We sell end-of-arm parts from a catalogue to moulding shops. Their take-out robots need a light pneumatic angular gripper with two jaws, which bites the sprue and draws the moulding out of the mould.

1. Volume: 1,000 a year.
2. Mounting: it is held in a standard 20 mm round clamp, on at least 30 mm of straight length. It must also screw into our extension tubes, which have an internal M17 x 1 thread.
3. Air: filtered, 2.5 to 8 bar, normally 6. The robot has one three-port valve and about 1 m of 4 mm tube, ending in an M5 fitting. With an extension tube fitted, this line runs inside it. There is no other supply or signal.
4. Grip: 3 N m of closing torque on each jaw at 6 bar, over at least 15 degrees of swing per jaw. Payload is 0.3 kg in fast moves.
5. Sprues are mostly 4 mm thick where gripped, at times 8 mm. The tips must open to at least 20 mm and reach at least 25 mm beyond the gripper's body.
6. Speed: shut within 0.05 s and open within 0.2 s of the valve switching. It must open by itself when the air is let off.
7. Size: at most 140 mm long, 40 mm wide with the jaws open and 30 mm high. Mass is at most 150 g.
8. It must go on working after a 100 N sideways knock on one open jaw tip.
9. Life: 10 million cycles, at up to 60 °C.
10. A moulding shop must be able to change worn jaws with hand tools and a bench press.

**Design reasoning**

**What the grip demands of a 20 mm shank**

1. **Work per stroke comes first.** Two jaws at 3 N m over 15 degrees (0.262 rad) need 2 x 3 x 0.262 = 1.57 J before any loss. The only source is one charge of air at 6 bar.

2. **The shank is the cylinder.** A 16 mm bore in the 20 mm shank leaves a 2 mm wall and gives 201 mm² x 0.6 MPa = 121 N. A separate 14 mm cylinder inside a mounting sleeve would give 92 N. Over the same 19.5 mm stroke and 16.1 degrees that is 3.2 N m per jaw before losses, and spring and friction would take it below 3. A cylinder behind the clamp would lengthen the gripper. At 8 bar the hoop stress is low even in the thinnest wall under pressure, 0.9 mm round the cap's O-ring: 0.8 x 9.1 / 0.9 = 8 MPa.

**Turning thrust into bite**

3. **A cone spreads the jaws' tails.** Its half angle is 15 degrees. Each roller gets 121 / (2 sin 15°) = 234 N at about 17 to 18 mm from its pivot, so each jaw gets 4.1 N m open and 4.3 N m shut, before spring and friction. A 17 degree cone would save 2.4 mm of stroke and body, but spring and friction would leave an estimated 2.8 to 2.9 N m of the 3 N m, and a weaker spring would risk the return. At 8 bar the roller load is 311 N.

4. **Rollers, not sliding tails.** With a friction of 0.15, a sliding tail would receive 121 / (2 x (0.259 + 0.145)) = 150 N, and the jaw 2.7 N m at most. A 12 mm roller on a 3 mm axle cuts that friction to a quarter. Cone and rollers are hardened 100Cr6.

5. **The spring sits between the jaws.** One air line means a spring return. A spring in the cylinder would return the piston, but a cone can't pull the jaws open. Set across the jaws, 8.3 mm ahead of the pivots, one spring opens them, and their rollers push the piston home. It gives (29.3 - 23) x 4.13 = 26 N open and about 46 N shut.

6. **The spring's seats share the swing.** The jaws turn 32 degrees relative to each other. Seats square at mid-swing tilt only 8 degrees each way. They hold just the end coils, in 8.4 mm seats; a 9.7 mm bore above clears the working coils.

**Jaws that meet a 4 mm sprue squarely**

7. **Pivots 8 mm off the axis, grip faces 6 mm inside them.** The faces are therefore parallel at a gap of 4 mm. On an 8 mm sprue at the tips each face leans 2.6 degrees, which needs a friction of only 0.05. Crossed vees 0.4 mm deep add bite.

8. **Aluminium 7075-T6.** At 8 bar a tip presses with at most 125 N, before friction. The weakest section is at the spring pocket, 35 mm back: 125 x 35 x 8.4 / 820 mm⁴ = 45 MPa. The blow of jaws shutting empty is the harder case, estimated at 100 to 160 MPa at the pocket's rim. That is too much for 6061 over millions of cycles. Hard anodising lowers the fatigue strength of 7075 too, so its margin isn't shown yet.

9. **Pins held in one cheek.** Each jaw turns on a 4 mm hardened dowel, which slides through the lower cheek and is pressed over only 3.75 mm in the upper one. The press force never squeezes the 12.7 mm slot, so the 12.5 mm jaws keep their 0.2 mm of play.

**A piston that a weak spring can send home**

10. **Little friction.** At rest the spring leaves about 6 N at the piston, before friction, an eighth less than a 17 degree cone would pass on. So the acetal piston touches the bore only through two PTFE bands, with 0.1 mm of play, and the lip edges of one U-cup. The bore's front end opens into the jaw slot and vents there, so no rod seal is needed.

11. **A deep root for the cone.** A 100 N knock on one open tip puts 100 x 43.7 / 17.35 = 252 N on its roller. The 243 N sideways part acts 23.6 mm ahead of the piston. A 7 mm stem alone would press the acetal with about 93 MPa, beyond its yield. A pilot reaching 16.5 mm deep brings that to about 22 MPa.

12. **A restrictor in the rear cap.** Unchecked, the piston would gather speed over its whole stroke and the jaws would slam. A hole of 0.85 mm, 1.5 mm long, holds the closing travel to an estimated 0.0125 s, or about 1,600 mm/s on average.

13. **Everything at the rear is on the axis.** The cap carries the M17 x 1 stud with the M5 port inside it, so the air line can run within an extension tube. No cable or side hose is needed.

**Making 1,000 a year**

- Body, 6061-T6: sawn from square bar, shank and cylinder turned in one chucking, cheeks and slot milled, anodised. This volume doesn't repay a casting die.
- Rear cap, 6061-T6: turned, flats milled, anodised.
- Jaws: one milled shape serves both sides, turned over; hard anodised against wear.
- Piston: turned from acetal rod, with grooves and cone socket in one chucking.
- Cone and rollers: turned soft, hardened, then ground where they run or fit.
- Spring: coiled from 1.1 mm wire, ends ground, shot peened, preset, zinc plated and baked.
- Bought: dowels, needle rollers as axles, U-cup, guide bands, O-ring.

**Putting it together**

1. Press the cone into the piston; fit seal and bands.
2. Slide the greased piston in from the rear.
3. Fit the O-ring to the cap and screw it in with threadlocker.
4. Slide a roller into each fork from the inner side and press in its axle.
5. Fit the far jaw and press its pin home from below, with the upper cheek on the anvil.
6. Put in the spring, squeeze it 6.3 mm with the near jaw, slide in the second pin and press it.
7. Check for opening when vented, closing at 2.5 bar and leaks at 8 bar.

For service, an M3 screw draws the pins, and jaws and spring come out.

**Check against the brief**

- Volume: met; every process suits 1,000 a year.
- Mounting: met; over 39 mm of straight 20 mm shank against 30, and an M17 x 1 stud. Whether a hard clamp takes up the piston's play through the 2 mm wall is to be tested.
- Air: met for the connections. Closing at 2.5 bar is to be tested: 50 N of thrust faces up to about 12 N from the spring, before friction.
- Torque: to be tested. Where a 17 degree cone would leave 2.8 N m after spring and friction, the 15 degree one leaves 2.8 x sin 17° / sin 15° = 3.16 N m. The 5% in hand rests on estimated friction.
- Swing: met, 16.1 degrees against 15.
- Payload: to be tested. In a straight pull with a friction of 0.2, 2 x 72 N x 0.2 = 29 N holds 0.3 kg at over 5 g, but a moulding that hangs off to one side also twists the sprue in the grip.
- Sprues, opening and reach: met; 24.6 mm open against 20, and at least 31 mm beyond the noses against 25.
- Speed: to be tested; estimated at 0.018 s to shut and 0.15 s to open. Opening by itself isn't shown until the piston's friction is measured against the spring's 6 N.
- Size: met; 129.8 mm long at most (limit 140), 32.3 mm wide with the jaws open (40), 26 mm high (30). With the jaws shut empty, the rollers stand out to 36.1 mm.
- Mass: met by estimate, about 127 g against 150.
- Knock: to be tested. The sections hold, with 100 x 35 x 8.4 / 820 = 36 MPa at the jaw's pocket and about 22 MPa in the acetal, but the cone's slim tip may take a faint mark.
- Life and 60 °C: to be tested. The spring has an estimated fatigue margin of only 1.1 if every closure is empty.
- Jaw change: met; an M3 screw draws the pin, the jaw leaves sideways, and a bench press seats the pin again over 3.75 mm.

Still open before release:

- Losing air drops the sprue. Our instructions call for a non-return valve in the supply of the robot's three-port valve, which keeps the jaws shut for a while if the compressed air fails; a burst tube, or a power cut that vents the valve, still opens them, so the instructions also require the robot's whole path to be fenced off. The buyer has yet to say whether that is enough.
- A sprue off centre loads one jaw and cocks the piston, which eats into the small return force; opening after such a grip must be tested.
- Near full closure the front band runs partly past the slot's end; the life test must show its wear there.
- An axle seat at the top of its tolerance may not grip; the cheeks then keep the axle in, but it could turn and wear the ears, so the seat needs a tighter upper limit or retaining compound.
- A large valve close by at 8 bar may overstress the jaws in the long run. Either the jaws get thicker at the pocket or the restrictor finer, or the buyer must be asked to limit such robots to 6 bar.

design.py (build123d, millimetres) builds the pieces and their assembly, and ends with product, the parts list, where each made piece names the folder of its shop programs. Its other words: bodies: what moves as one, the first standing still; joins: how the copies of a body hold; joints: a tree, each at 0 in the pose drawn; flexible: thin and springy; stops: copies that meet at the end of a range; couples: gears, screws, belts and cables; followers: pushed along until they touch; springs: their two ends; order: each copy with the way it comes from, and how far; show: about six seconds of the product at work; stands: false if it is held, hung or bolted down; mounted: what a wall, door or bench holds; part_of: the larger machine; yearly: how many are made in a year; spec: the ratings, loads, sizes and flows of such a product; drives: what moves each axis; tools: tool points with their payload.

FILE: design.py
"""Single-acting pneumatic sprue gripper: 20 mm shank, 16 mm bore, long diamond-faced jaws.

Air behind the piston drives a cone between two rollers in the jaws' tails and the tips close.
Vented, the cross spring opens the jaws and the rollers push the piston back onto the rear cap.
x runs along the shank from the head's rear face to the tips, y is the opening direction, z the pins'.
"""
from math import asin, atan2, cos, degrees, hypot, pi, radians, sin, tan

from build123d import *


# Body
SHANK_D, SHANK_L = 20, 40.4  # fits the 20 mm clamps of end-of-arm tooling, h9
SHANK_ROOT_R, SEAM_CHAMFER = 0.4, 0.2
HEAD_W, HEAD_H = 24, 26
PAD_L, PAD_CORNER_R, PAD_EDGE_R, PAD_ROOT_R = 37, 5, 1, 1  # the raised face of each cheek
NOSE_L, NOSE_H, NOSE_CORNER_R, NOSE_EDGE_R = 41.5, 19, 8, 1
NOSE_FADE, NOSE_FADE_L = 40, 6  # the nose's edge round runs out on a tangent at this angle, beside the pad
SLOT_W, SLOT_X, SLOT_EDGE_R = 12.7, 1.5, 1
BORE_D, BORE_END = 16, 6.4  # H8; its end stops the piston just past full closure
CONE_ROOM_D, CONE_ROOM_END = 14, 11  # clears the cone's base in the cheeks
PLUG_THREAD, PLUG_PITCH = 18, 0.75  # M18 x 0.75 between cap and shank; its seven turns are stronger than the tube round them
PLUG_CORE_D, BORE_LEAD = 17.25, 1.1  # the piston's seal passes the crests untouched and enters the bore on a 30 degree lead
PLUG_THREAD_DEPTH, PLUG_CORE_DEPTH = 7.8, 9
MOUTH_D, MOUTH_DEPTH, MOUTH_LEAD_D, MOUTH_LEAD = 18.2, 2.1, 18.7, 0.5  # the cap's O-ring seals in this smooth mouth
PIVOT_X, PIVOT_Y = 29.5, 8  # the pins go in from below and end blind in the upper cheek
PIN_D, PIVOT_L, PIN_CHAMFER = 4, 24, 0.4  # DIN 7979 hardened dowels, m6
PULL_THREAD, PULL_PITCH, PULL_DEPTH = 3, 0.5, 6  # an M3 screw draws a pivot pin to change a jaw or the spring
PIN_SLIP_D, PIN_START = 4.02, 0.8  # a pin slides by hand through the lower cheek and this far into the upper, and then holds its jaw
PIN_SEAT_D, PIN_DRILL_D = 3.98, 3.8  # 4 P7, 0.012 to 0.032 tight in the upper cheek alone, which lies on the anvil, so the slot keeps its width
PIVOT_SUNK, PIVOT_SEAT_DEPTH, PIVOT_DRILL_DEPTH = 0.3, 24.5, 25
LEAD_IN = 0.3

# Rear cap, from its seam with the shank
COLLAR_L, HEX_L, HEX_AF, HEX_CHAMFER = 2, 5, 18, 0.5
HEX_TURN = 49  # where a flat ends up once the cap is tight, from -y toward +z
STUD_THREAD, STUD_PITCH, STUD_L = 17, 1, 9  # M17 x 1 - 6g, for extension tubes
STUD_RELIEF_D, STUD_RELIEF_L, STUD_CHAMFER = 15.5, 2, 0.8  # the relief lies behind the hexagon
PORT_THREAD, PORT_PITCH, PORT_DEPTH = 5, 0.8, 6  # M5 air port with a flat sealing face; its tap drill runs on to the restrictor
RESTRICTOR_D, RESTRICTOR_L = 0.85, 1.5  # limits the piston's speed, so that the jaws do not slam
PLUG_L, PLUG_CHAMFER, SPIGOT_D = 7.5, 0.6, 18.1  # the spigot backs the O-ring
ORING_BORE, ORING_CORD = 16, 1
GLAND_D, GLAND_W, GLAND_AT = 16.7, 1.4, 0.6  # squeezes the ring by a quarter, and is the thread's relief
RECESS_D, RECESS_DEPTH = 12, 0.5  # lets the air behind the resting piston

# Piston, from its rear face
PISTON_D, PISTON_L, PISTON_CHAMFER = 15.6, 19, 0.3  # only its two guide bands touch the bore
BAND_W, BAND_T, BAND_GAP, BAND_SCARF = 4, 1.5, 1, 30  # PTFE, so the piston still slides home under the side load of an off-centre sprue
BAND_GROOVE_D, BAND_GROOVE_W, BAND_LIP = 12.9, 4.2, 1.2  # the bands have 0.1 of play, and still run free at 60 C
SEAL_BORE, SEAL_W, SEAL_LIP, SEAL_LIP_L, SEAL_HEEL = 10, 2.55, 0.7, 0.8, 1.2  # 16 x 10 pneumatic U-cup
SEAL_PRELOAD, SEAL_HEEL_PLAY = 0.2, 0.4  # squeezed 12% over the lips; only their edges rub, so the spring can return the piston
SEAL_GROOVE_AT, SEAL_GROOVE_W = 6.6, 3
SOCKET_D, SOCKET_DEPTH, SOCKET_CHAMFER = 9, 7.5, 0.6
GUIDE_D, GUIDE_DEPTH = 7, 17  # blind, so no air passes the cone's stem

# Cone
CONE_D, CONE_ANGLE, CONE_TIP_D = 13, 15, 1.4  # the angle is the half angle: a wedge of 3.7 to 1
STEM_D, STEM_L, STEM_CHAMFER, STEM_ROOT_R = 9.04, 7, 0.4, 0.5  # ground, and pressed lightly into the piston so that the front band keeps its play; the rollers hold it on its shoulder
PILOT_D, PILOT_END = 6.97, 16.5  # reaches under the rear band, so the acetal bears a knock on one open jaw

# Jaw, from its pivot: x along the grip face, y outward
JAW_T, JAW_FACE, JAW_BACK, JAW_L = 12.5, 6, 6.5, 43.5
JAW_OPEN = 13.5  # grip face against the shank's axis, vented
KINK_X, KINK_R, TAPER, TIP_R, JAW_EDGE = 8, 8, 15, 2.5, 0.3
TAIL_L, EAR_R = 18, 3.3  # the tail's inner side slopes from the pivot to the ears to clear the cone
FORK_W, FORK_X = 4.5, -10.5
AXLE_D, AXLE_L, AXLE_CHAMFER = 3, 11.8, 0.3  # DIN 5402-3 needle roller, 0 to 0.002 under size; the cheeks cover its ends at every angle
AXLE_SEAT_D, AXLE_DRILL_D = 2.99, 2.8  # reamed 0.01 tight at most, which the 1.8 wall of the ears bears for good
PIVOT_BORE = 4.06  # 4.04 once hard anodised; runs greased on the pin
GROOVE_PITCH, GROOVE_DEPTH, GROOVE_ANGLE, GROOVE_X, GROOVES = 1.5, 0.4, 45, 10.5, 16  # 90 degree vees, crossed
SEAT_D, SEAT_SPAN = 8.4, 23  # a shallow seat holds only the spring's end coil; the span is from middle to middle with the jaws open
SEAT_TILT = 8  # half the swing: the seats face each other squarely at mid-swing
POCKET_D, POCKET_BACK = 9.7, 0.3  # the bore above the seat clears the working coils, with more room at the rear, where they bow when shut
POCKET_END, POCKET_POINT = 1.6, 118  # it ends this far above the seat's floor, and the drill's cone leads the spring in

ROLLER_D, ROLLER_W, ROLLER_CHAMFER = 12, 4, 0.2
RING_D, RING_R, RING_DEPTH = 8.4, 1, 0.3  # the round groove in each face
HUB_D, HUB_W = 5.5, 4.3  # the hubs keep the rim off the ears
ROLLER_BORE = 3.03  # runs greased on the axle

# Spring: 4.1 N/mm, 26 N (0.22 N m) with the jaws open and 46 N closed; it also returns the piston
SPRING_X, SPRING_D, SPRING_WIRE = 37.8, 8, 1.1
SPRING_FREE, SPRING_COILS = 29.3, 11  # too short to buckle between its seats; ends closed and ground, shot peened wire, EN 10270-1 DH

# Air
WORKING_BAR, MOST_BAR = 6, 8
CLOSING_SECONDS = 0.0125  # the jaws' travel, unloaded, on 1 m of 4 mm tube; vented, they are open again in 0.15 s


def turned(x, y, angle):
    a = radians(angle)
    return x * cos(a) - y * sin(a), x * sin(a) + y * cos(a)


def drill_point(d, angle=140):
    return d / 2 / tan(radians(angle / 2))


def thrust(bar):
    return int(pi / 4 * BORE_D**2 * bar / 10)


def on_jaw(x, y, angle=JAW_OPEN):
    """Where a point of the far jaw lies in the body, with its grip face at that angle."""
    dx, dy = turned(x, y, angle)
    return PIVOT_X + dx, PIVOT_Y + dy


def apex_x(angle):
    """Where the cone's apex is when it touches the rollers."""
    x, y = on_jaw(*AXLE, angle)
    return x + (y - ROLLER_D / 2 / cos(radians(CONE_ANGLE))) / tan(radians(CONE_ANGLE))


AXIS_Z = HEAD_H / 2
AXLE = (-TAIL_L, JAW_BACK - EAR_R)
TAIL_RELIEF = degrees(atan2(AXLE[1] + JAW_FACE, TAIL_L) - asin(EAR_R / hypot(AXLE[1] + JAW_FACE, TAIL_L)))
JAW_CORNERS = [  # x, y, radius, anticlockwise; the last one rounds the ears about the axle
    (0, -JAW_FACE, 0),
    (JAW_L, -JAW_FACE, 0),
    (JAW_L, JAW_BACK - (JAW_L - KINK_X) * tan(radians(TAPER)), TIP_R),
    (KINK_X, JAW_BACK, KINK_R),
    (-(JAW_FACE + JAW_BACK) / tan(radians(TAIL_RELIEF)), JAW_BACK, EAR_R),
]
FORK_MOUTH_Y = -JAW_FACE - FORK_X * tan(radians(TAIL_RELIEF))
GROOVE_STEP = GROOVE_PITCH / sin(radians(GROOVE_ANGLE))
SEAT = turned(SPRING_X - PIVOT_X, SEAT_SPAN / 2 - PIVOT_Y, -JAW_OPEN)  # the middle of the spring's seat in the jaw
POCKET_ANGLE = JAW_OPEN - SEAT_TILT  # the pocket's axis against the grip face's normal
MOUTH_X = SEAT[0] - (JAW_FACE + SEAT[1]) * tan(radians(POCKET_ANGLE)) - POCKET_BACK / cos(radians(POCKET_ANGLE))  # where the pocket meets the grip face
POCKET_MOUTH_D = POCKET_D + 2 * LEAD_IN  # kept wide, so that no coil touches its rim
SPRING_FITTED = SEAT_SPAN - SPRING_D * tan(radians(SEAT_TILT))  # the spring lies flat on both seats and bows forward; it is drawn straight, at the length of its rear side
JAW_SHUT = degrees(atan2(JAW_FACE, JAW_L) - asin(PIVOT_Y / hypot(JAW_L, JAW_FACE)))  # the tips meet
SWING = JAW_OPEN - JAW_SHUT  # 16.1 degrees
STROKE = apex_x(JAW_SHUT) - apex_x(JAW_OPEN)  # 19.5 mm, 3.92 cm3
CAP_REAR = -(COLLAR_L + HEX_L + STUD_L)
PASSAGE_D = PORT_THREAD - PORT_PITCH
PASSAGE_DEPTH = PLUG_L - CAP_REAR - RECESS_DEPTH - RESTRICTOR_L - drill_point(PASSAGE_D)
PIN_SLIP_DEPTH = (HEAD_H + SLOT_W) / 2 + PIN_START
BAND_GROOVES_AT = (BAND_LIP, PISTON_L - BAND_LIP - BAND_GROOVE_W)
PISTON_X = PLUG_L - SHANK_L
CONE_X = PISTON_X + PISTON_L
CONE_APEX = apex_x(JAW_OPEN) - CONE_X
CONE_L = CONE_APEX - CONE_TIP_D / 2 / tan(radians(CONE_ANGLE))
CONE_BASE_L = CONE_APEX - CONE_D / 2 / tan(radians(CONE_ANGLE))
ON_AXIS = (Align.CENTER, Align.CENTER, Align.MIN)


def cheek_corners(length, radius):
    """A cheek from above: x, y, radius, anticlockwise."""
    return [(0, -HEAD_W / 2, 0), (length, -HEAD_W / 2, radius), (length, HEAD_W / 2, radius), (0, HEAD_W / 2, 0)]


def nose_round_corners():
    """The line that the nose's edge round follows: the nose, then a tangent on each side."""
    dx, dy = turned(0, NOSE_CORNER_R, -NOSE_FADE)
    x, y = NOSE_L - NOSE_CORNER_R + dx, HEAD_W / 2 - NOSE_CORNER_R + dy
    end_x, end_y = x - NOSE_FADE_L * cos(radians(NOSE_FADE)), y + NOSE_FADE_L * sin(radians(NOSE_FADE))
    corner_y = y - (NOSE_L - x) * tan(radians(NOSE_FADE))
    return [(end_x, -end_y, 0), (NOSE_L, -corner_y, NOSE_CORNER_R), (NOSE_L, corner_y, NOSE_CORNER_R), (end_x, end_y, 0)]


def outline(corners):
    """A sketch from corners with their radii."""
    with BuildSketch(mode=Mode.PRIVATE) as sketch:
        Polygon(*[(x, y) for x, y, _ in corners], align=None)
        for x, y, radius in corners:
            if radius:
                fillet(sketch.vertices().sort_by_distance((x, y, 0))[0], radius)
    return sketch.sketch


def make_body():
    with BuildPart() as step:  # what is taken off ahead of the pad
        with BuildSketch(Plane.XY.offset(NOSE_H / 2)):
            with Locations((PAD_L, 0)):
                Rectangle(PAD_L, 2 * HEAD_W)
            add(outline(cheek_corners(PAD_L, PAD_CORNER_R)), mode=Mode.SUBTRACT)
        extrude(amount=HEAD_H / 2)
        fillet(step.edges().group_by(Axis.Z)[0].sort_by_distance((PAD_L, 0, NOSE_H / 2))[0], PAD_ROOT_R)
    with BuildPart() as edge_round:  # what is taken off the nose's edge
        with BuildLine(Plane.XY.offset(NOSE_H / 2)) as rail:
            FilletPolyline(*[(x, y) for x, y, _ in nose_round_corners()], radius=NOSE_CORNER_R)
        with BuildSketch(Plane((NOSE_L, 0, NOSE_H / 2), x_dir=(1, 0, 0), z_dir=(0, -1, 0))):
            Rectangle(2 * NOSE_EDGE_R, 2 * NOSE_EDGE_R)
            with Locations((-NOSE_EDGE_R, -NOSE_EDGE_R)):
                Circle(NOSE_EDGE_R, mode=Mode.SUBTRACT)
        sweep(path=rail.wire())
    with BuildPart() as pad:  # the raised face with its rounded edge
        with BuildSketch(Plane.XY.offset(NOSE_H / 2)):
            add(outline(cheek_corners(PAD_L, PAD_CORNER_R)))
        extrude(amount=(HEAD_H - NOSE_H) / 2)
        fillet(pad.edges().group_by(Axis.Z)[-1].sort_by(Axis.X)[1:], PAD_EDGE_R)
    with BuildPart() as body:
        # head with its jaw slot: the near half, mirrored
        Box(NOSE_L, HEAD_W / 2, NOSE_H + 2 * PAD_ROOT_R, align=(Align.MIN, Align.MAX, Align.CENTER))
        with BuildSketch(Plane.XZ):
            with Locations((SLOT_X + NOSE_L, 0)):
                SlotOverall(2 * NOSE_L, SLOT_W)
        extrude(amount=HEAD_W, both=True, mode=Mode.SUBTRACT)
        fillet(body.edges().filter_by(GeomType.CIRCLE).sort_by(Axis.Y)[0], SLOT_EDGE_R)
        extrude(outline(cheek_corners(NOSE_L, NOSE_CORNER_R)), amount=HEAD_H, both=True, mode=Mode.INTERSECT)
        mirror(about=Plane.XZ)
        # pads, and the noses ahead of them; the lower cheek mirrors the upper
        add([pad.part, pad.part.mirror(Plane.XY)])
        for cutter in (step.part, edge_round.part):
            add([cutter, cutter.mirror(Plane.XY)], mode=Mode.SUBTRACT)
        # shank
        with BuildSketch():
            with Locations((-SHANK_L, 0)):
                Rectangle(SHANK_L, SHANK_D / 2, align=Align.MIN)
        revolve(axis=Axis.X)
        rims = body.edges().filter_by(GeomType.CIRCLE).filter_by(lambda e: abs(e.radius - SHANK_D / 2) < 0.01).sort_by(Axis.X)
        fillet(rims[-1], SHANK_ROOT_R)
        chamfer(body.edges().sort_by(Axis.X)[0], SEAM_CHAMFER)
        # mouth, cap thread, cylinder bore and room for the cone
        with BuildSketch():
            Polygon(
                (-SHANK_L, 0), (CONE_ROOM_END + drill_point(CONE_ROOM_D), 0), (CONE_ROOM_END, CONE_ROOM_D / 2), (BORE_END, CONE_ROOM_D / 2), (BORE_END, BORE_D / 2),
                (PLUG_CORE_DEPTH + BORE_LEAD - SHANK_L, BORE_D / 2), (PLUG_CORE_DEPTH - SHANK_L, PLUG_CORE_D / 2),
                (PLUG_THREAD_DEPTH - SHANK_L, PLUG_CORE_D / 2), (PLUG_THREAD_DEPTH - SHANK_L, PLUG_THREAD / 2),
                (MOUTH_DEPTH - SHANK_L, PLUG_THREAD / 2), (MOUTH_DEPTH - SHANK_L, MOUTH_D / 2),
                (MOUTH_LEAD - SHANK_L, MOUTH_D / 2), (-SHANK_L, MOUTH_LEAD_D / 2), align=None)
        revolve(axis=Axis.X, mode=Mode.SUBTRACT)
        # pivot holes: a slip fit, then the press seat
        with Locations(Plane.XY.offset(-HEAD_H / 2).reverse()):
            with Locations((PIVOT_X, PIVOT_Y), (PIVOT_X, -PIVOT_Y)):
                CounterSinkHole(PIN_SLIP_D / 2, PIN_SLIP_D / 2 + LEAD_IN, PIN_SLIP_DEPTH, 90)
                Hole(PIN_SEAT_D / 2, PIVOT_SEAT_DEPTH)
                Hole(PIN_DRILL_D / 2, PIVOT_DRILL_DEPTH)
    return body.part


def make_rear_cap():
    r, hex_rear = SHANK_D / 2, -(COLLAR_L + HEX_L)
    with BuildPart() as cap:
        with BuildSketch(Plane.XZ):
            Polygon(
                (0, CAP_REAR), (STUD_THREAD / 2 - STUD_CHAMFER, CAP_REAR), (STUD_THREAD / 2, CAP_REAR + STUD_CHAMFER),
                (STUD_THREAD / 2, hex_rear - STUD_RELIEF_L), (STUD_RELIEF_D / 2, hex_rear - STUD_RELIEF_L), (STUD_RELIEF_D / 2, hex_rear),
                (r - HEX_CHAMFER, hex_rear), (r, hex_rear + HEX_CHAMFER), (r, -SEAM_CHAMFER), (r - SEAM_CHAMFER, 0),
                (SPIGOT_D / 2, 0), (SPIGOT_D / 2, GLAND_AT), (GLAND_D / 2, GLAND_AT), (GLAND_D / 2, GLAND_AT + GLAND_W), (PLUG_THREAD / 2, GLAND_AT + GLAND_W),
                (PLUG_THREAD / 2, PLUG_L - PLUG_CHAMFER), (PLUG_THREAD / 2 - PLUG_CHAMFER, PLUG_L), (0, PLUG_L), align=None)
        revolve(axis=Axis.Z)
        # spanner flats
        with BuildSketch(Plane.XY.offset(hex_rear)):
            Circle(SHANK_D)
            RegularPolygon(HEX_AF / 2, 6, major_radius=False, mode=Mode.SUBTRACT)
        extrude(amount=HEX_L, mode=Mode.SUBTRACT)
        # air port, passage, restrictor and recess
        with Locations(Plane.XY.offset(CAP_REAR).reverse()):
            CounterSinkHole(PORT_THREAD / 2, PORT_THREAD / 2 + LEAD_IN, PORT_DEPTH, 90)
            Hole(PASSAGE_D / 2, PASSAGE_DEPTH)
        with Locations((0, 0, CAP_REAR + PASSAGE_DEPTH)):
            Cone(PASSAGE_D / 2, 0, drill_point(PASSAGE_D), align=ON_AXIS, mode=Mode.SUBTRACT)
        with Locations((0, 0, PLUG_L)):
            CounterBoreHole(RESTRICTOR_D / 2, RECESS_D / 2, RECESS_DEPTH)
    return cap.part


def make_piston():
    with BuildPart() as piston:
        Cylinder(PISTON_D / 2, PISTON_L, align=ON_AXIS)
        chamfer(piston.edges().filter_by(GeomType.CIRCLE), PISTON_CHAMFER)
        with BuildSketch(Plane.XY.offset(SEAL_GROOVE_AT)):
            Circle(BORE_D / 2)
            Circle(SEAL_BORE / 2, mode=Mode.SUBTRACT)
        extrude(amount=SEAL_GROOVE_W, mode=Mode.SUBTRACT)
        with BuildSketch(*[Plane.XY.offset(z) for z in BAND_GROOVES_AT]):
            Circle(BORE_D / 2)
            Circle(BAND_GROOVE_D / 2, mode=Mode.SUBTRACT)
        extrude(amount=BAND_GROOVE_W, mode=Mode.SUBTRACT)
        with Locations((0, 0, PISTON_L)):
            CounterSinkHole(SOCKET_D / 2, SOCKET_D / 2 + SOCKET_CHAMFER, SOCKET_DEPTH, 90)
            Hole(GUIDE_D / 2, GUIDE_DEPTH)
    return piston.part


def make_cone():
    with BuildPart() as cone:
        with BuildSketch(Plane.XZ) as section:
            Polygon(
                (0, -PILOT_END), (PILOT_D / 2 - STEM_CHAMFER, -PILOT_END), (PILOT_D / 2, STEM_CHAMFER - PILOT_END), (PILOT_D / 2, -STEM_L),
                (STEM_D / 2 - STEM_CHAMFER, -STEM_L), (STEM_D / 2, STEM_CHAMFER - STEM_L), (STEM_D / 2, 0),
                (CONE_D / 2 - LEAD_IN, 0), (CONE_D / 2, LEAD_IN), (CONE_D / 2, CONE_BASE_L), (CONE_TIP_D / 2, CONE_L), (0, CONE_L), align=None)
            for root in ((STEM_D / 2, 0, 0), (PILOT_D / 2, -STEM_L, 0)):
                fillet(section.vertices().sort_by_distance(root)[0], STEM_ROOT_R)
        revolve(axis=Axis.Z)
    return cone.part


def make_jaw():
    with BuildPart() as jaw:
        extrude(outline(JAW_CORNERS), amount=JAW_T / 2, both=True)
        chamfer(jaw.edges().filter_by(lambda e: abs(e.center().Z) > JAW_T / 4 and e.center().Y > 0.1 - JAW_FACE), JAW_EDGE)
        # fork for the roller, with a lead-in on the inner side
        with Locations((FORK_X, 0, 0)):
            Box(TAIL_L, 2 * JAW_T, FORK_W, align=(Align.MAX, Align.CENTER, Align.CENTER), mode=Mode.SUBTRACT)
        with BuildSketch(Plane((FORK_X, FORK_MOUTH_Y, 0), x_dir=(*turned(1, 0, -TAIL_RELIEF), 0), z_dir=(*turned(0, 1, -TAIL_RELIEF), 0))):
            Rectangle(TAIL_L, FORK_W + 2 * LEAD_IN, align=(Align.MAX, Align.CENTER))
        extrude(amount=2 * LEAD_IN, taper=45, mode=Mode.SUBTRACT)
        # pivot and axle holes, with a lead-in on both sides
        for side in (Plane.XY.offset(JAW_T / 2), Plane.XY.offset(-JAW_T / 2).reverse()):
            for (x, y), d in (((0, 0), PIVOT_BORE), (AXLE, AXLE_SEAT_D)):
                with Locations(side.shift_origin((x, y, side.origin.Z))):
                    CounterSinkHole(d / 2, d / 2 + LEAD_IN, JAW_T, 90)
        # spring pocket, square to the shank at mid-swing: the seat, the clearance bore with its cone, and a lead-in
        seat = Plane((*SEAT, 0), x_dir=(*turned(1, 0, -POCKET_ANGLE), 0), z_dir=(*turned(0, -1, -POCKET_ANGLE), 0))
        with Locations(seat):
            Cylinder(SEAT_D / 2, JAW_T, align=ON_AXIS, mode=Mode.SUBTRACT)
            with Locations((-POCKET_BACK, 0, POCKET_END)):
                Cylinder(POCKET_D / 2, JAW_T, align=ON_AXIS, mode=Mode.SUBTRACT)
                Cone(0, POCKET_D / 2, drill_point(POCKET_D, POCKET_POINT), align=(Align.CENTER, Align.CENTER, Align.MAX), mode=Mode.SUBTRACT)
        with Locations(Plane((MOUTH_X, -JAW_FACE, 0), z_dir=(0, 1, 0))):
            Cone(POCKET_MOUTH_D / 2, POCKET_MOUTH_D / 2 - 1, 1, align=ON_AXIS, mode=Mode.SUBTRACT)
        # diamond face: one row of vees starts at each edge
        for side in (1, -1):
            along, up = turned(1, 0, GROOVE_ANGLE)
            starts = [Vector(GROOVE_X + k * GROOVE_STEP, -JAW_FACE, side * JAW_T / 2) for k in range(GROOVES)]
            way = Vector(along, 0, -side * up)
            with BuildSketch(*[Plane(start - way, x_dir=(0, 1, 0), z_dir=way) for start in starts]):
                Polygon((GROOVE_DEPTH, 0), (-0.1, GROOVE_DEPTH + 0.1), (-0.1, -GROOVE_DEPTH - 0.1), align=None)
            extrude(amount=JAW_T / up + 2, dir=way, mode=Mode.SUBTRACT)
    return jaw.part


def make_spring():
    with BuildPart() as spring:
        with BuildSketch():
            Circle(SPRING_D / 2)
            Circle(SPRING_D / 2 - SPRING_WIRE, mode=Mode.SUBTRACT)
        extrude(amount=SPRING_FITTED)
    return spring.part


def make_pivot_pin():
    with BuildPart() as pin:
        Cylinder(PIN_D / 2, PIVOT_L, align=ON_AXIS)
        chamfer(pin.edges().filter_by(GeomType.CIRCLE), PIN_CHAMFER)
        with Locations(Plane.XY.reverse()):
            Hole(PULL_THREAD / 2, PULL_DEPTH)
    return pin.part


def make_roller_axle():
    with BuildPart() as axle:
        Cylinder(AXLE_D / 2, AXLE_L, align=ON_AXIS)
        chamfer(axle.edges().filter_by(GeomType.CIRCLE), AXLE_CHAMFER)
    return axle.part


def make_roller():
    with BuildPart() as roller:
        Cylinder(ROLLER_D / 2, ROLLER_W)
        chamfer(roller.edges().filter_by(GeomType.CIRCLE), ROLLER_CHAMFER)
        Cylinder(HUB_D / 2, HUB_W)
        for side in (Plane.XY, Plane.XY.reverse()):
            with Locations(side.offset(HUB_W / 2)):
                CounterSinkHole(ROLLER_BORE / 2, ROLLER_BORE / 2 + LEAD_IN, HUB_W, 90)
            with Locations(side.offset(ROLLER_W / 2 + RING_R - RING_DEPTH)):
                Torus(RING_D / 2, RING_R, mode=Mode.SUBTRACT)
    return roller.part


def make_guide_band():
    """A strip wrapped into its groove; the air passes through its slanted gap."""
    with BuildPart() as band:
        Cylinder(BAND_GROOVE_D / 2 + BAND_T, BAND_W)
        Hole(BAND_GROOVE_D / 2)
        with Locations((-BAND_GROOVE_D / 2, 0, 0)):
            Box(4 * BAND_T, BAND_GAP, 2 * BAND_W, rotation=(BAND_SCARF, 0, 0), mode=Mode.SUBTRACT)
    return band.part


def make_piston_seal():
    """The lips face the port, at z = 0, and are drawn into the bore and the groove by their preload."""
    inner, outer, heel, notch = SEAL_BORE / 2, BORE_D / 2, BORE_D / 2 - SEAL_HEEL_PLAY, SEAL_W - SEAL_HEEL
    with BuildPart() as seal:
        with BuildSketch(Plane.XZ):
            Polygon(
                (inner - SEAL_PRELOAD, 0), (inner + SEAL_LIP, 0), (inner + 1.5 * SEAL_LIP, notch), (heel - SEAL_LIP, notch), (outer - SEAL_LIP, 0),
                (outer + SEAL_PRELOAD, 0), (heel, SEAL_LIP_L), (heel, SEAL_W), (inner, SEAL_W), align=None)
        revolve(axis=Axis.Z)
    return seal.part


def make_cap_o_ring():
    with BuildPart() as ring:
        Torus((GLAND_D + ORING_CORD) / 2, ORING_CORD / 2)
    return ring.part


def along_shank(x, turn=0):
    """A place on the shank's axis for a piece that is drawn about z."""
    return Location((x, 0, AXIS_Z), (turn, 0, 0)) * Location((0, 0, 0), (0, 90, 0))


ROLLER_X, ROLLER_Y = on_jaw(*AXLE)
TIP_X, TIP_Y = on_jaw(JAW_L, -JAW_FACE)
SIDES = (-1, 1)
JAWS = list(zip(("near", "far"), (1, 2), SIDES))  # name, number of the copy, sign of y

if __name__ == "__main__":
    jaw, roller, band = make_jaw(), make_roller(), make_guide_band()
    pivot_pin, axle = make_pivot_pin(), make_roller_axle()
    assembly = Compound(children=[
        Location((0, 0, AXIS_Z)) * make_body(),  # Body-1
        along_shank(-SHANK_L, -HEX_TURN) * make_rear_cap(),  # Rear cap-1
        along_shank(GLAND_AT + GLAND_W / 2 - SHANK_L) * make_cap_o_ring(),  # Cap O-ring-1
        along_shank(PISTON_X) * make_piston(),  # Piston-1
        along_shank(PISTON_X + SEAL_GROOVE_AT + SEAL_GROOVE_W - SEAL_W) * make_piston_seal(),  # Piston seal-1
        *[along_shank(PISTON_X + z + BAND_GROOVE_W / 2) * band for z in BAND_GROOVES_AT],  # Guide band
        along_shank(CONE_X) * make_cone(),  # Cone-1
        Location((PIVOT_X, -PIVOT_Y, AXIS_Z), (180, 0, JAW_OPEN)) * jaw,  # Jaw-1
        Location((PIVOT_X, PIVOT_Y, AXIS_Z), (0, 0, JAW_OPEN)) * jaw,  # Jaw-2
        *[Location((PIVOT_X, s * PIVOT_Y, PIVOT_SUNK)) * pivot_pin for s in SIDES],  # Pivot pin
        *[Location((ROLLER_X, s * ROLLER_Y, AXIS_Z - AXLE_L / 2)) * axle for s in SIDES],  # Roller axle
        *[Location((ROLLER_X, s * ROLLER_Y, AXIS_Z)) * roller for s in SIDES],  # Roller
        Location((SPRING_X, -SPRING_FITTED / 2, AXIS_Z), (-90, 0, 0)) * make_spring(),  # Spring-1
    ])

product = {
    "name": "Pneumatic sprue gripper",
    "yearly": 1000,
    "part_of": "take-out robot of an injection moulding machine",
    "pieces": {
        "Body": {"folder": "body", "material": "aluminium 6061-T6", "finish": "aluminium",
                 "threads": [{"male": False, "d": PLUG_THREAD, "pitch": PLUG_PITCH, "from": [MOUTH_DEPTH - SHANK_L, 0, 0], "to": [PLUG_THREAD_DEPTH - SHANK_L, 0, 0]}]},
        "Rear cap": {"folder": "rear_cap", "material": "aluminium 6061-T6", "finish": "aluminium",
                     "threads": [{"male": True, "d": PLUG_THREAD, "pitch": PLUG_PITCH, "from": [0, 0, GLAND_AT + GLAND_W], "to": [0, 0, PLUG_L]},
                                 {"male": True, "d": STUD_THREAD, "pitch": STUD_PITCH, "from": [0, 0, CAP_REAR], "to": [0, 0, CAP_REAR + STUD_L - STUD_RELIEF_L]},
                                 {"male": False, "d": PORT_THREAD, "pitch": PORT_PITCH, "from": [0, 0, CAP_REAR], "to": [0, 0, CAP_REAR + PORT_DEPTH]}]},
        "Piston": {"folder": "piston", "material": "acetal (POM)", "finish": "black plastic"},
        "Cone": {"folder": "cone", "material": "bearing steel 100Cr6", "finish": "blackened steel"},
        "Jaw": {"folder": "jaw", "material": "aluminium 7075-T6", "finish": "aluminium"},
        "Roller": {"folder": "roller", "material": "bearing steel 100Cr6", "finish": "steel"},
        "Spring": {"folder": "spring", "material": "spring steel", "finish": "zinc steel"},
        "Pivot pin": {"bought": "DIN 7979 hardened pull dowel pin 4 m6 x 24", "material": "hardened steel", "finish": "steel",
                      "threads": [{"male": False, "d": PULL_THREAD, "pitch": PULL_PITCH, "from": [0, 0, 0], "to": [0, 0, PULL_DEPTH]}]},
        "Roller axle": {"bought": "DIN 5402-3 hardened needle roller 3 x 11.8 G2, sorted 0 / -2 um", "material": "hardened steel", "finish": "steel"},
        "Guide band": {"bought": "piston guide band 16 x 12.9 x 4, carbon-filled PTFE, scarf cut", "material": "PTFE", "finish": "dark grey plastic", "flexible": True},
        "Piston seal": {"bought": "pneumatic U-cup piston seal 16 x 10 x 2.55, NBR 80", "material": "rubber NBR", "finish": "black rubber"},
        "Cap O-ring": {"bought": f"O-ring {ORING_BORE} x {ORING_CORD}, NBR 70", "material": "rubber NBR", "finish": "black rubber"},
    },
    "bodies": {
        "body": ["Body-1", "Rear cap-1", "Cap O-ring-1", "Pivot pin-1", "Pivot pin-2"],
        "piston": ["Piston-1", "Piston seal-1", "Guide band-1", "Guide band-2", "Cone-1"],
        "near jaw": ["Jaw-1", "Roller axle-1"],
        "far jaw": ["Jaw-2", "Roller axle-2"],
        "near roller": ["Roller-1"],
        "far roller": ["Roller-2"],
    },
    "joins": [  # the cap's thread also takes medium threadlocker, which is not listed
        ["Cone-1", "Piston-1", "press"],
        *[[f"Pivot pin-{n}", "Body-1", "press"] for n in (1, 2)],
        *[[f"Roller axle-{n}", f"Jaw-{n}", "press"] for n in (1, 2)],
    ],
    "joints": [
        {"name": "piston", "type": "slide", "on": "body", "moves": "piston", "at": [PISTON_X, 0, AXIS_Z], "axis": [1, 0, 0], "range": [0, STROKE]},
        *[{"name": f"{side} jaw", "type": "hinge", "on": "body", "moves": f"{side} jaw", "at": [PIVOT_X, s * PIVOT_Y, AXIS_Z], "axis": [0, 0, -s], "range": [0, SWING]}
          for side, _, s in JAWS],
        *[{"name": f"{side} roller", "type": "hinge", "on": f"{side} jaw", "moves": f"{side} roller", "at": [ROLLER_X, s * ROLLER_Y, AXIS_Z], "axis": [0, 0, s]}
          for side, _, s in JAWS],
    ],
    # Closing ends on the sprue or with the tips together, 0.8 mm before the piston would reach the end of the bore; only the open stop is listed
    "stops": [{"joint": "piston", "at": 0, "between": ["Piston-1", "Rear cap-1"]}],
    "followers": [{"joint": f"{side} jaw", "between": [f"Roller-{n}", "Cone-1"], "toward": -1} for side, n, _ in JAWS],
    "couples": [{"follows": f"{side} roller", "drive": "piston", "between": [f"Roller-{n}", "Cone-1"], "friction": True} for side, n, _ in JAWS],
    "springs": [{"copy": "Spring-1", "from": ["near jaw", [SPRING_X, -SEAT_SPAN / 2, AXIS_Z]], "to": ["far jaw", [SPRING_X, SEAT_SPAN / 2, AXIS_Z]]}],
    # Supply: filtered air, 2.5 to 8 bar, from the host robot's 3/2 valve through a 4 mm tube into the M5 port; the bore's front vents through the slot.
    # There is no cable, board or sensor. At 6 bar the piston gives 120 N, and each jaw 4.1 to 4.3 N m before spring and friction, about 3.2 N m after.
    "drives": [{"joint": "piston", "by": ["Body-1", "Piston-1"], "rated": thrust(WORKING_BAR), "peak": thrust(MOST_BAR), "speed": round(STROKE / CLOSING_SECONDS, -2)}],
    "tools": [{"on": "Jaw-1", "at": [TIP_X, -TIP_Y, AXIS_Z], "payload_kg": 0.3}],  # the sprue hangs between both tips, not on one
    "order": [
        {"put": ["Body-1"]},
        {"group": "piston", "steps": [
            {"put": ["Piston-1"]},
            {"put": ["Cone-1"], "from": [1, 0, 0], "travel": 20},
            {"put": ["Piston seal-1"], "from": [-1, 0, 0], "travel": 12},
            {"put": ["Guide band-1"], "from": [-1, 0, 0], "travel": 8},
            {"put": ["Guide band-2"], "from": [1, 0, 0], "travel": 33},
        ]},
        {"put": ["@piston"], "from": [-1, 0, 0], "travel": 55},
        {"group": "cap", "steps": [{"put": ["Rear cap-1"]}, {"put": ["Cap O-ring-1"], "from": [1, 0, 0], "travel": 10}]},
        {"put": ["@cap"], "from": [-1, 0, 0], "travel": 16},
        *[{"group": f"{side} jaw", "steps": [
            {"put": [f"Jaw-{n}"]},
            {"put": [f"Roller-{n}"], "from": [sin(radians(JAW_OPEN)), -s * cos(radians(JAW_OPEN)), 0], "travel": 16},
            {"put": [f"Roller axle-{n}"], "from": [0, 0, 1], "travel": 15},
        ]} for side, n, s in JAWS],
        {"put": ["@far jaw"], "from": [0, 1, 0], "travel": 20},
        {"put": ["Pivot pin-2"], "from": [0, 0, -1], "travel": 28},
        {"put": ["Spring-1"], "from": [0, -1, 0], "travel": 30},  # it goes in at its free length, and the near jaw squeezes it
        # One arm holds the near jaw with its roller on the cone; the other slides the pin in, which holds the jaw until it is pressed home
        {"put": ["@near jaw"], "from": [0, -1, 0], "travel": 20},
        {"put": ["Pivot pin-1"], "from": [0, 0, -1], "travel": 28},
    ],
    "show": [
        {"move": {"piston": STROKE}, "seconds": 1.2}, {"move": {"piston": STROKE}, "seconds": 0.8}, {"move": {"piston": 0}, "seconds": 1.2},
        {"move": {"piston": STROKE}, "seconds": 0.8}, {"move": {"piston": STROKE}, "seconds": 0.8}, {"move": {"piston": 0}, "seconds": 1.2},
    ],
    "stands": False,
    "mounted": ["Body-1"],
    "spec": {
        "grams": 127,
        "size": [130, None, 25],
        "mates": [["Rear cap-1", "M17x1"], ["Rear cap-1", "M5"]],
        "work": [{"drive": "piston", "by": "fluid", "out": f"{side} jaw", "travel": 15, "newtons": 3000, "rated": thrust(WORKING_BAR)} for side, _, _ in JAWS],
        "loads": [{"in": "Body-1", "bar": MOST_BAR}, *[{"on": f"Jaw-{n}", "newtons": 100, "way": [0, s, 0], "at": [TIP_X, s * TIP_Y, AXIS_Z]} for _, n, s in JAWS]],
        # The passage ends behind the piston, and the air leaves by the same port
        "flows": [{"of": "air", "bar": WORKING_BAR, "in": [CAP_REAR - SHANK_L + 1, 0, AXIS_Z], "out": [PISTON_X - RECESS_DEPTH / 2, 0, AXIS_Z], "bore": RESTRICTOR_D}],
    },
}
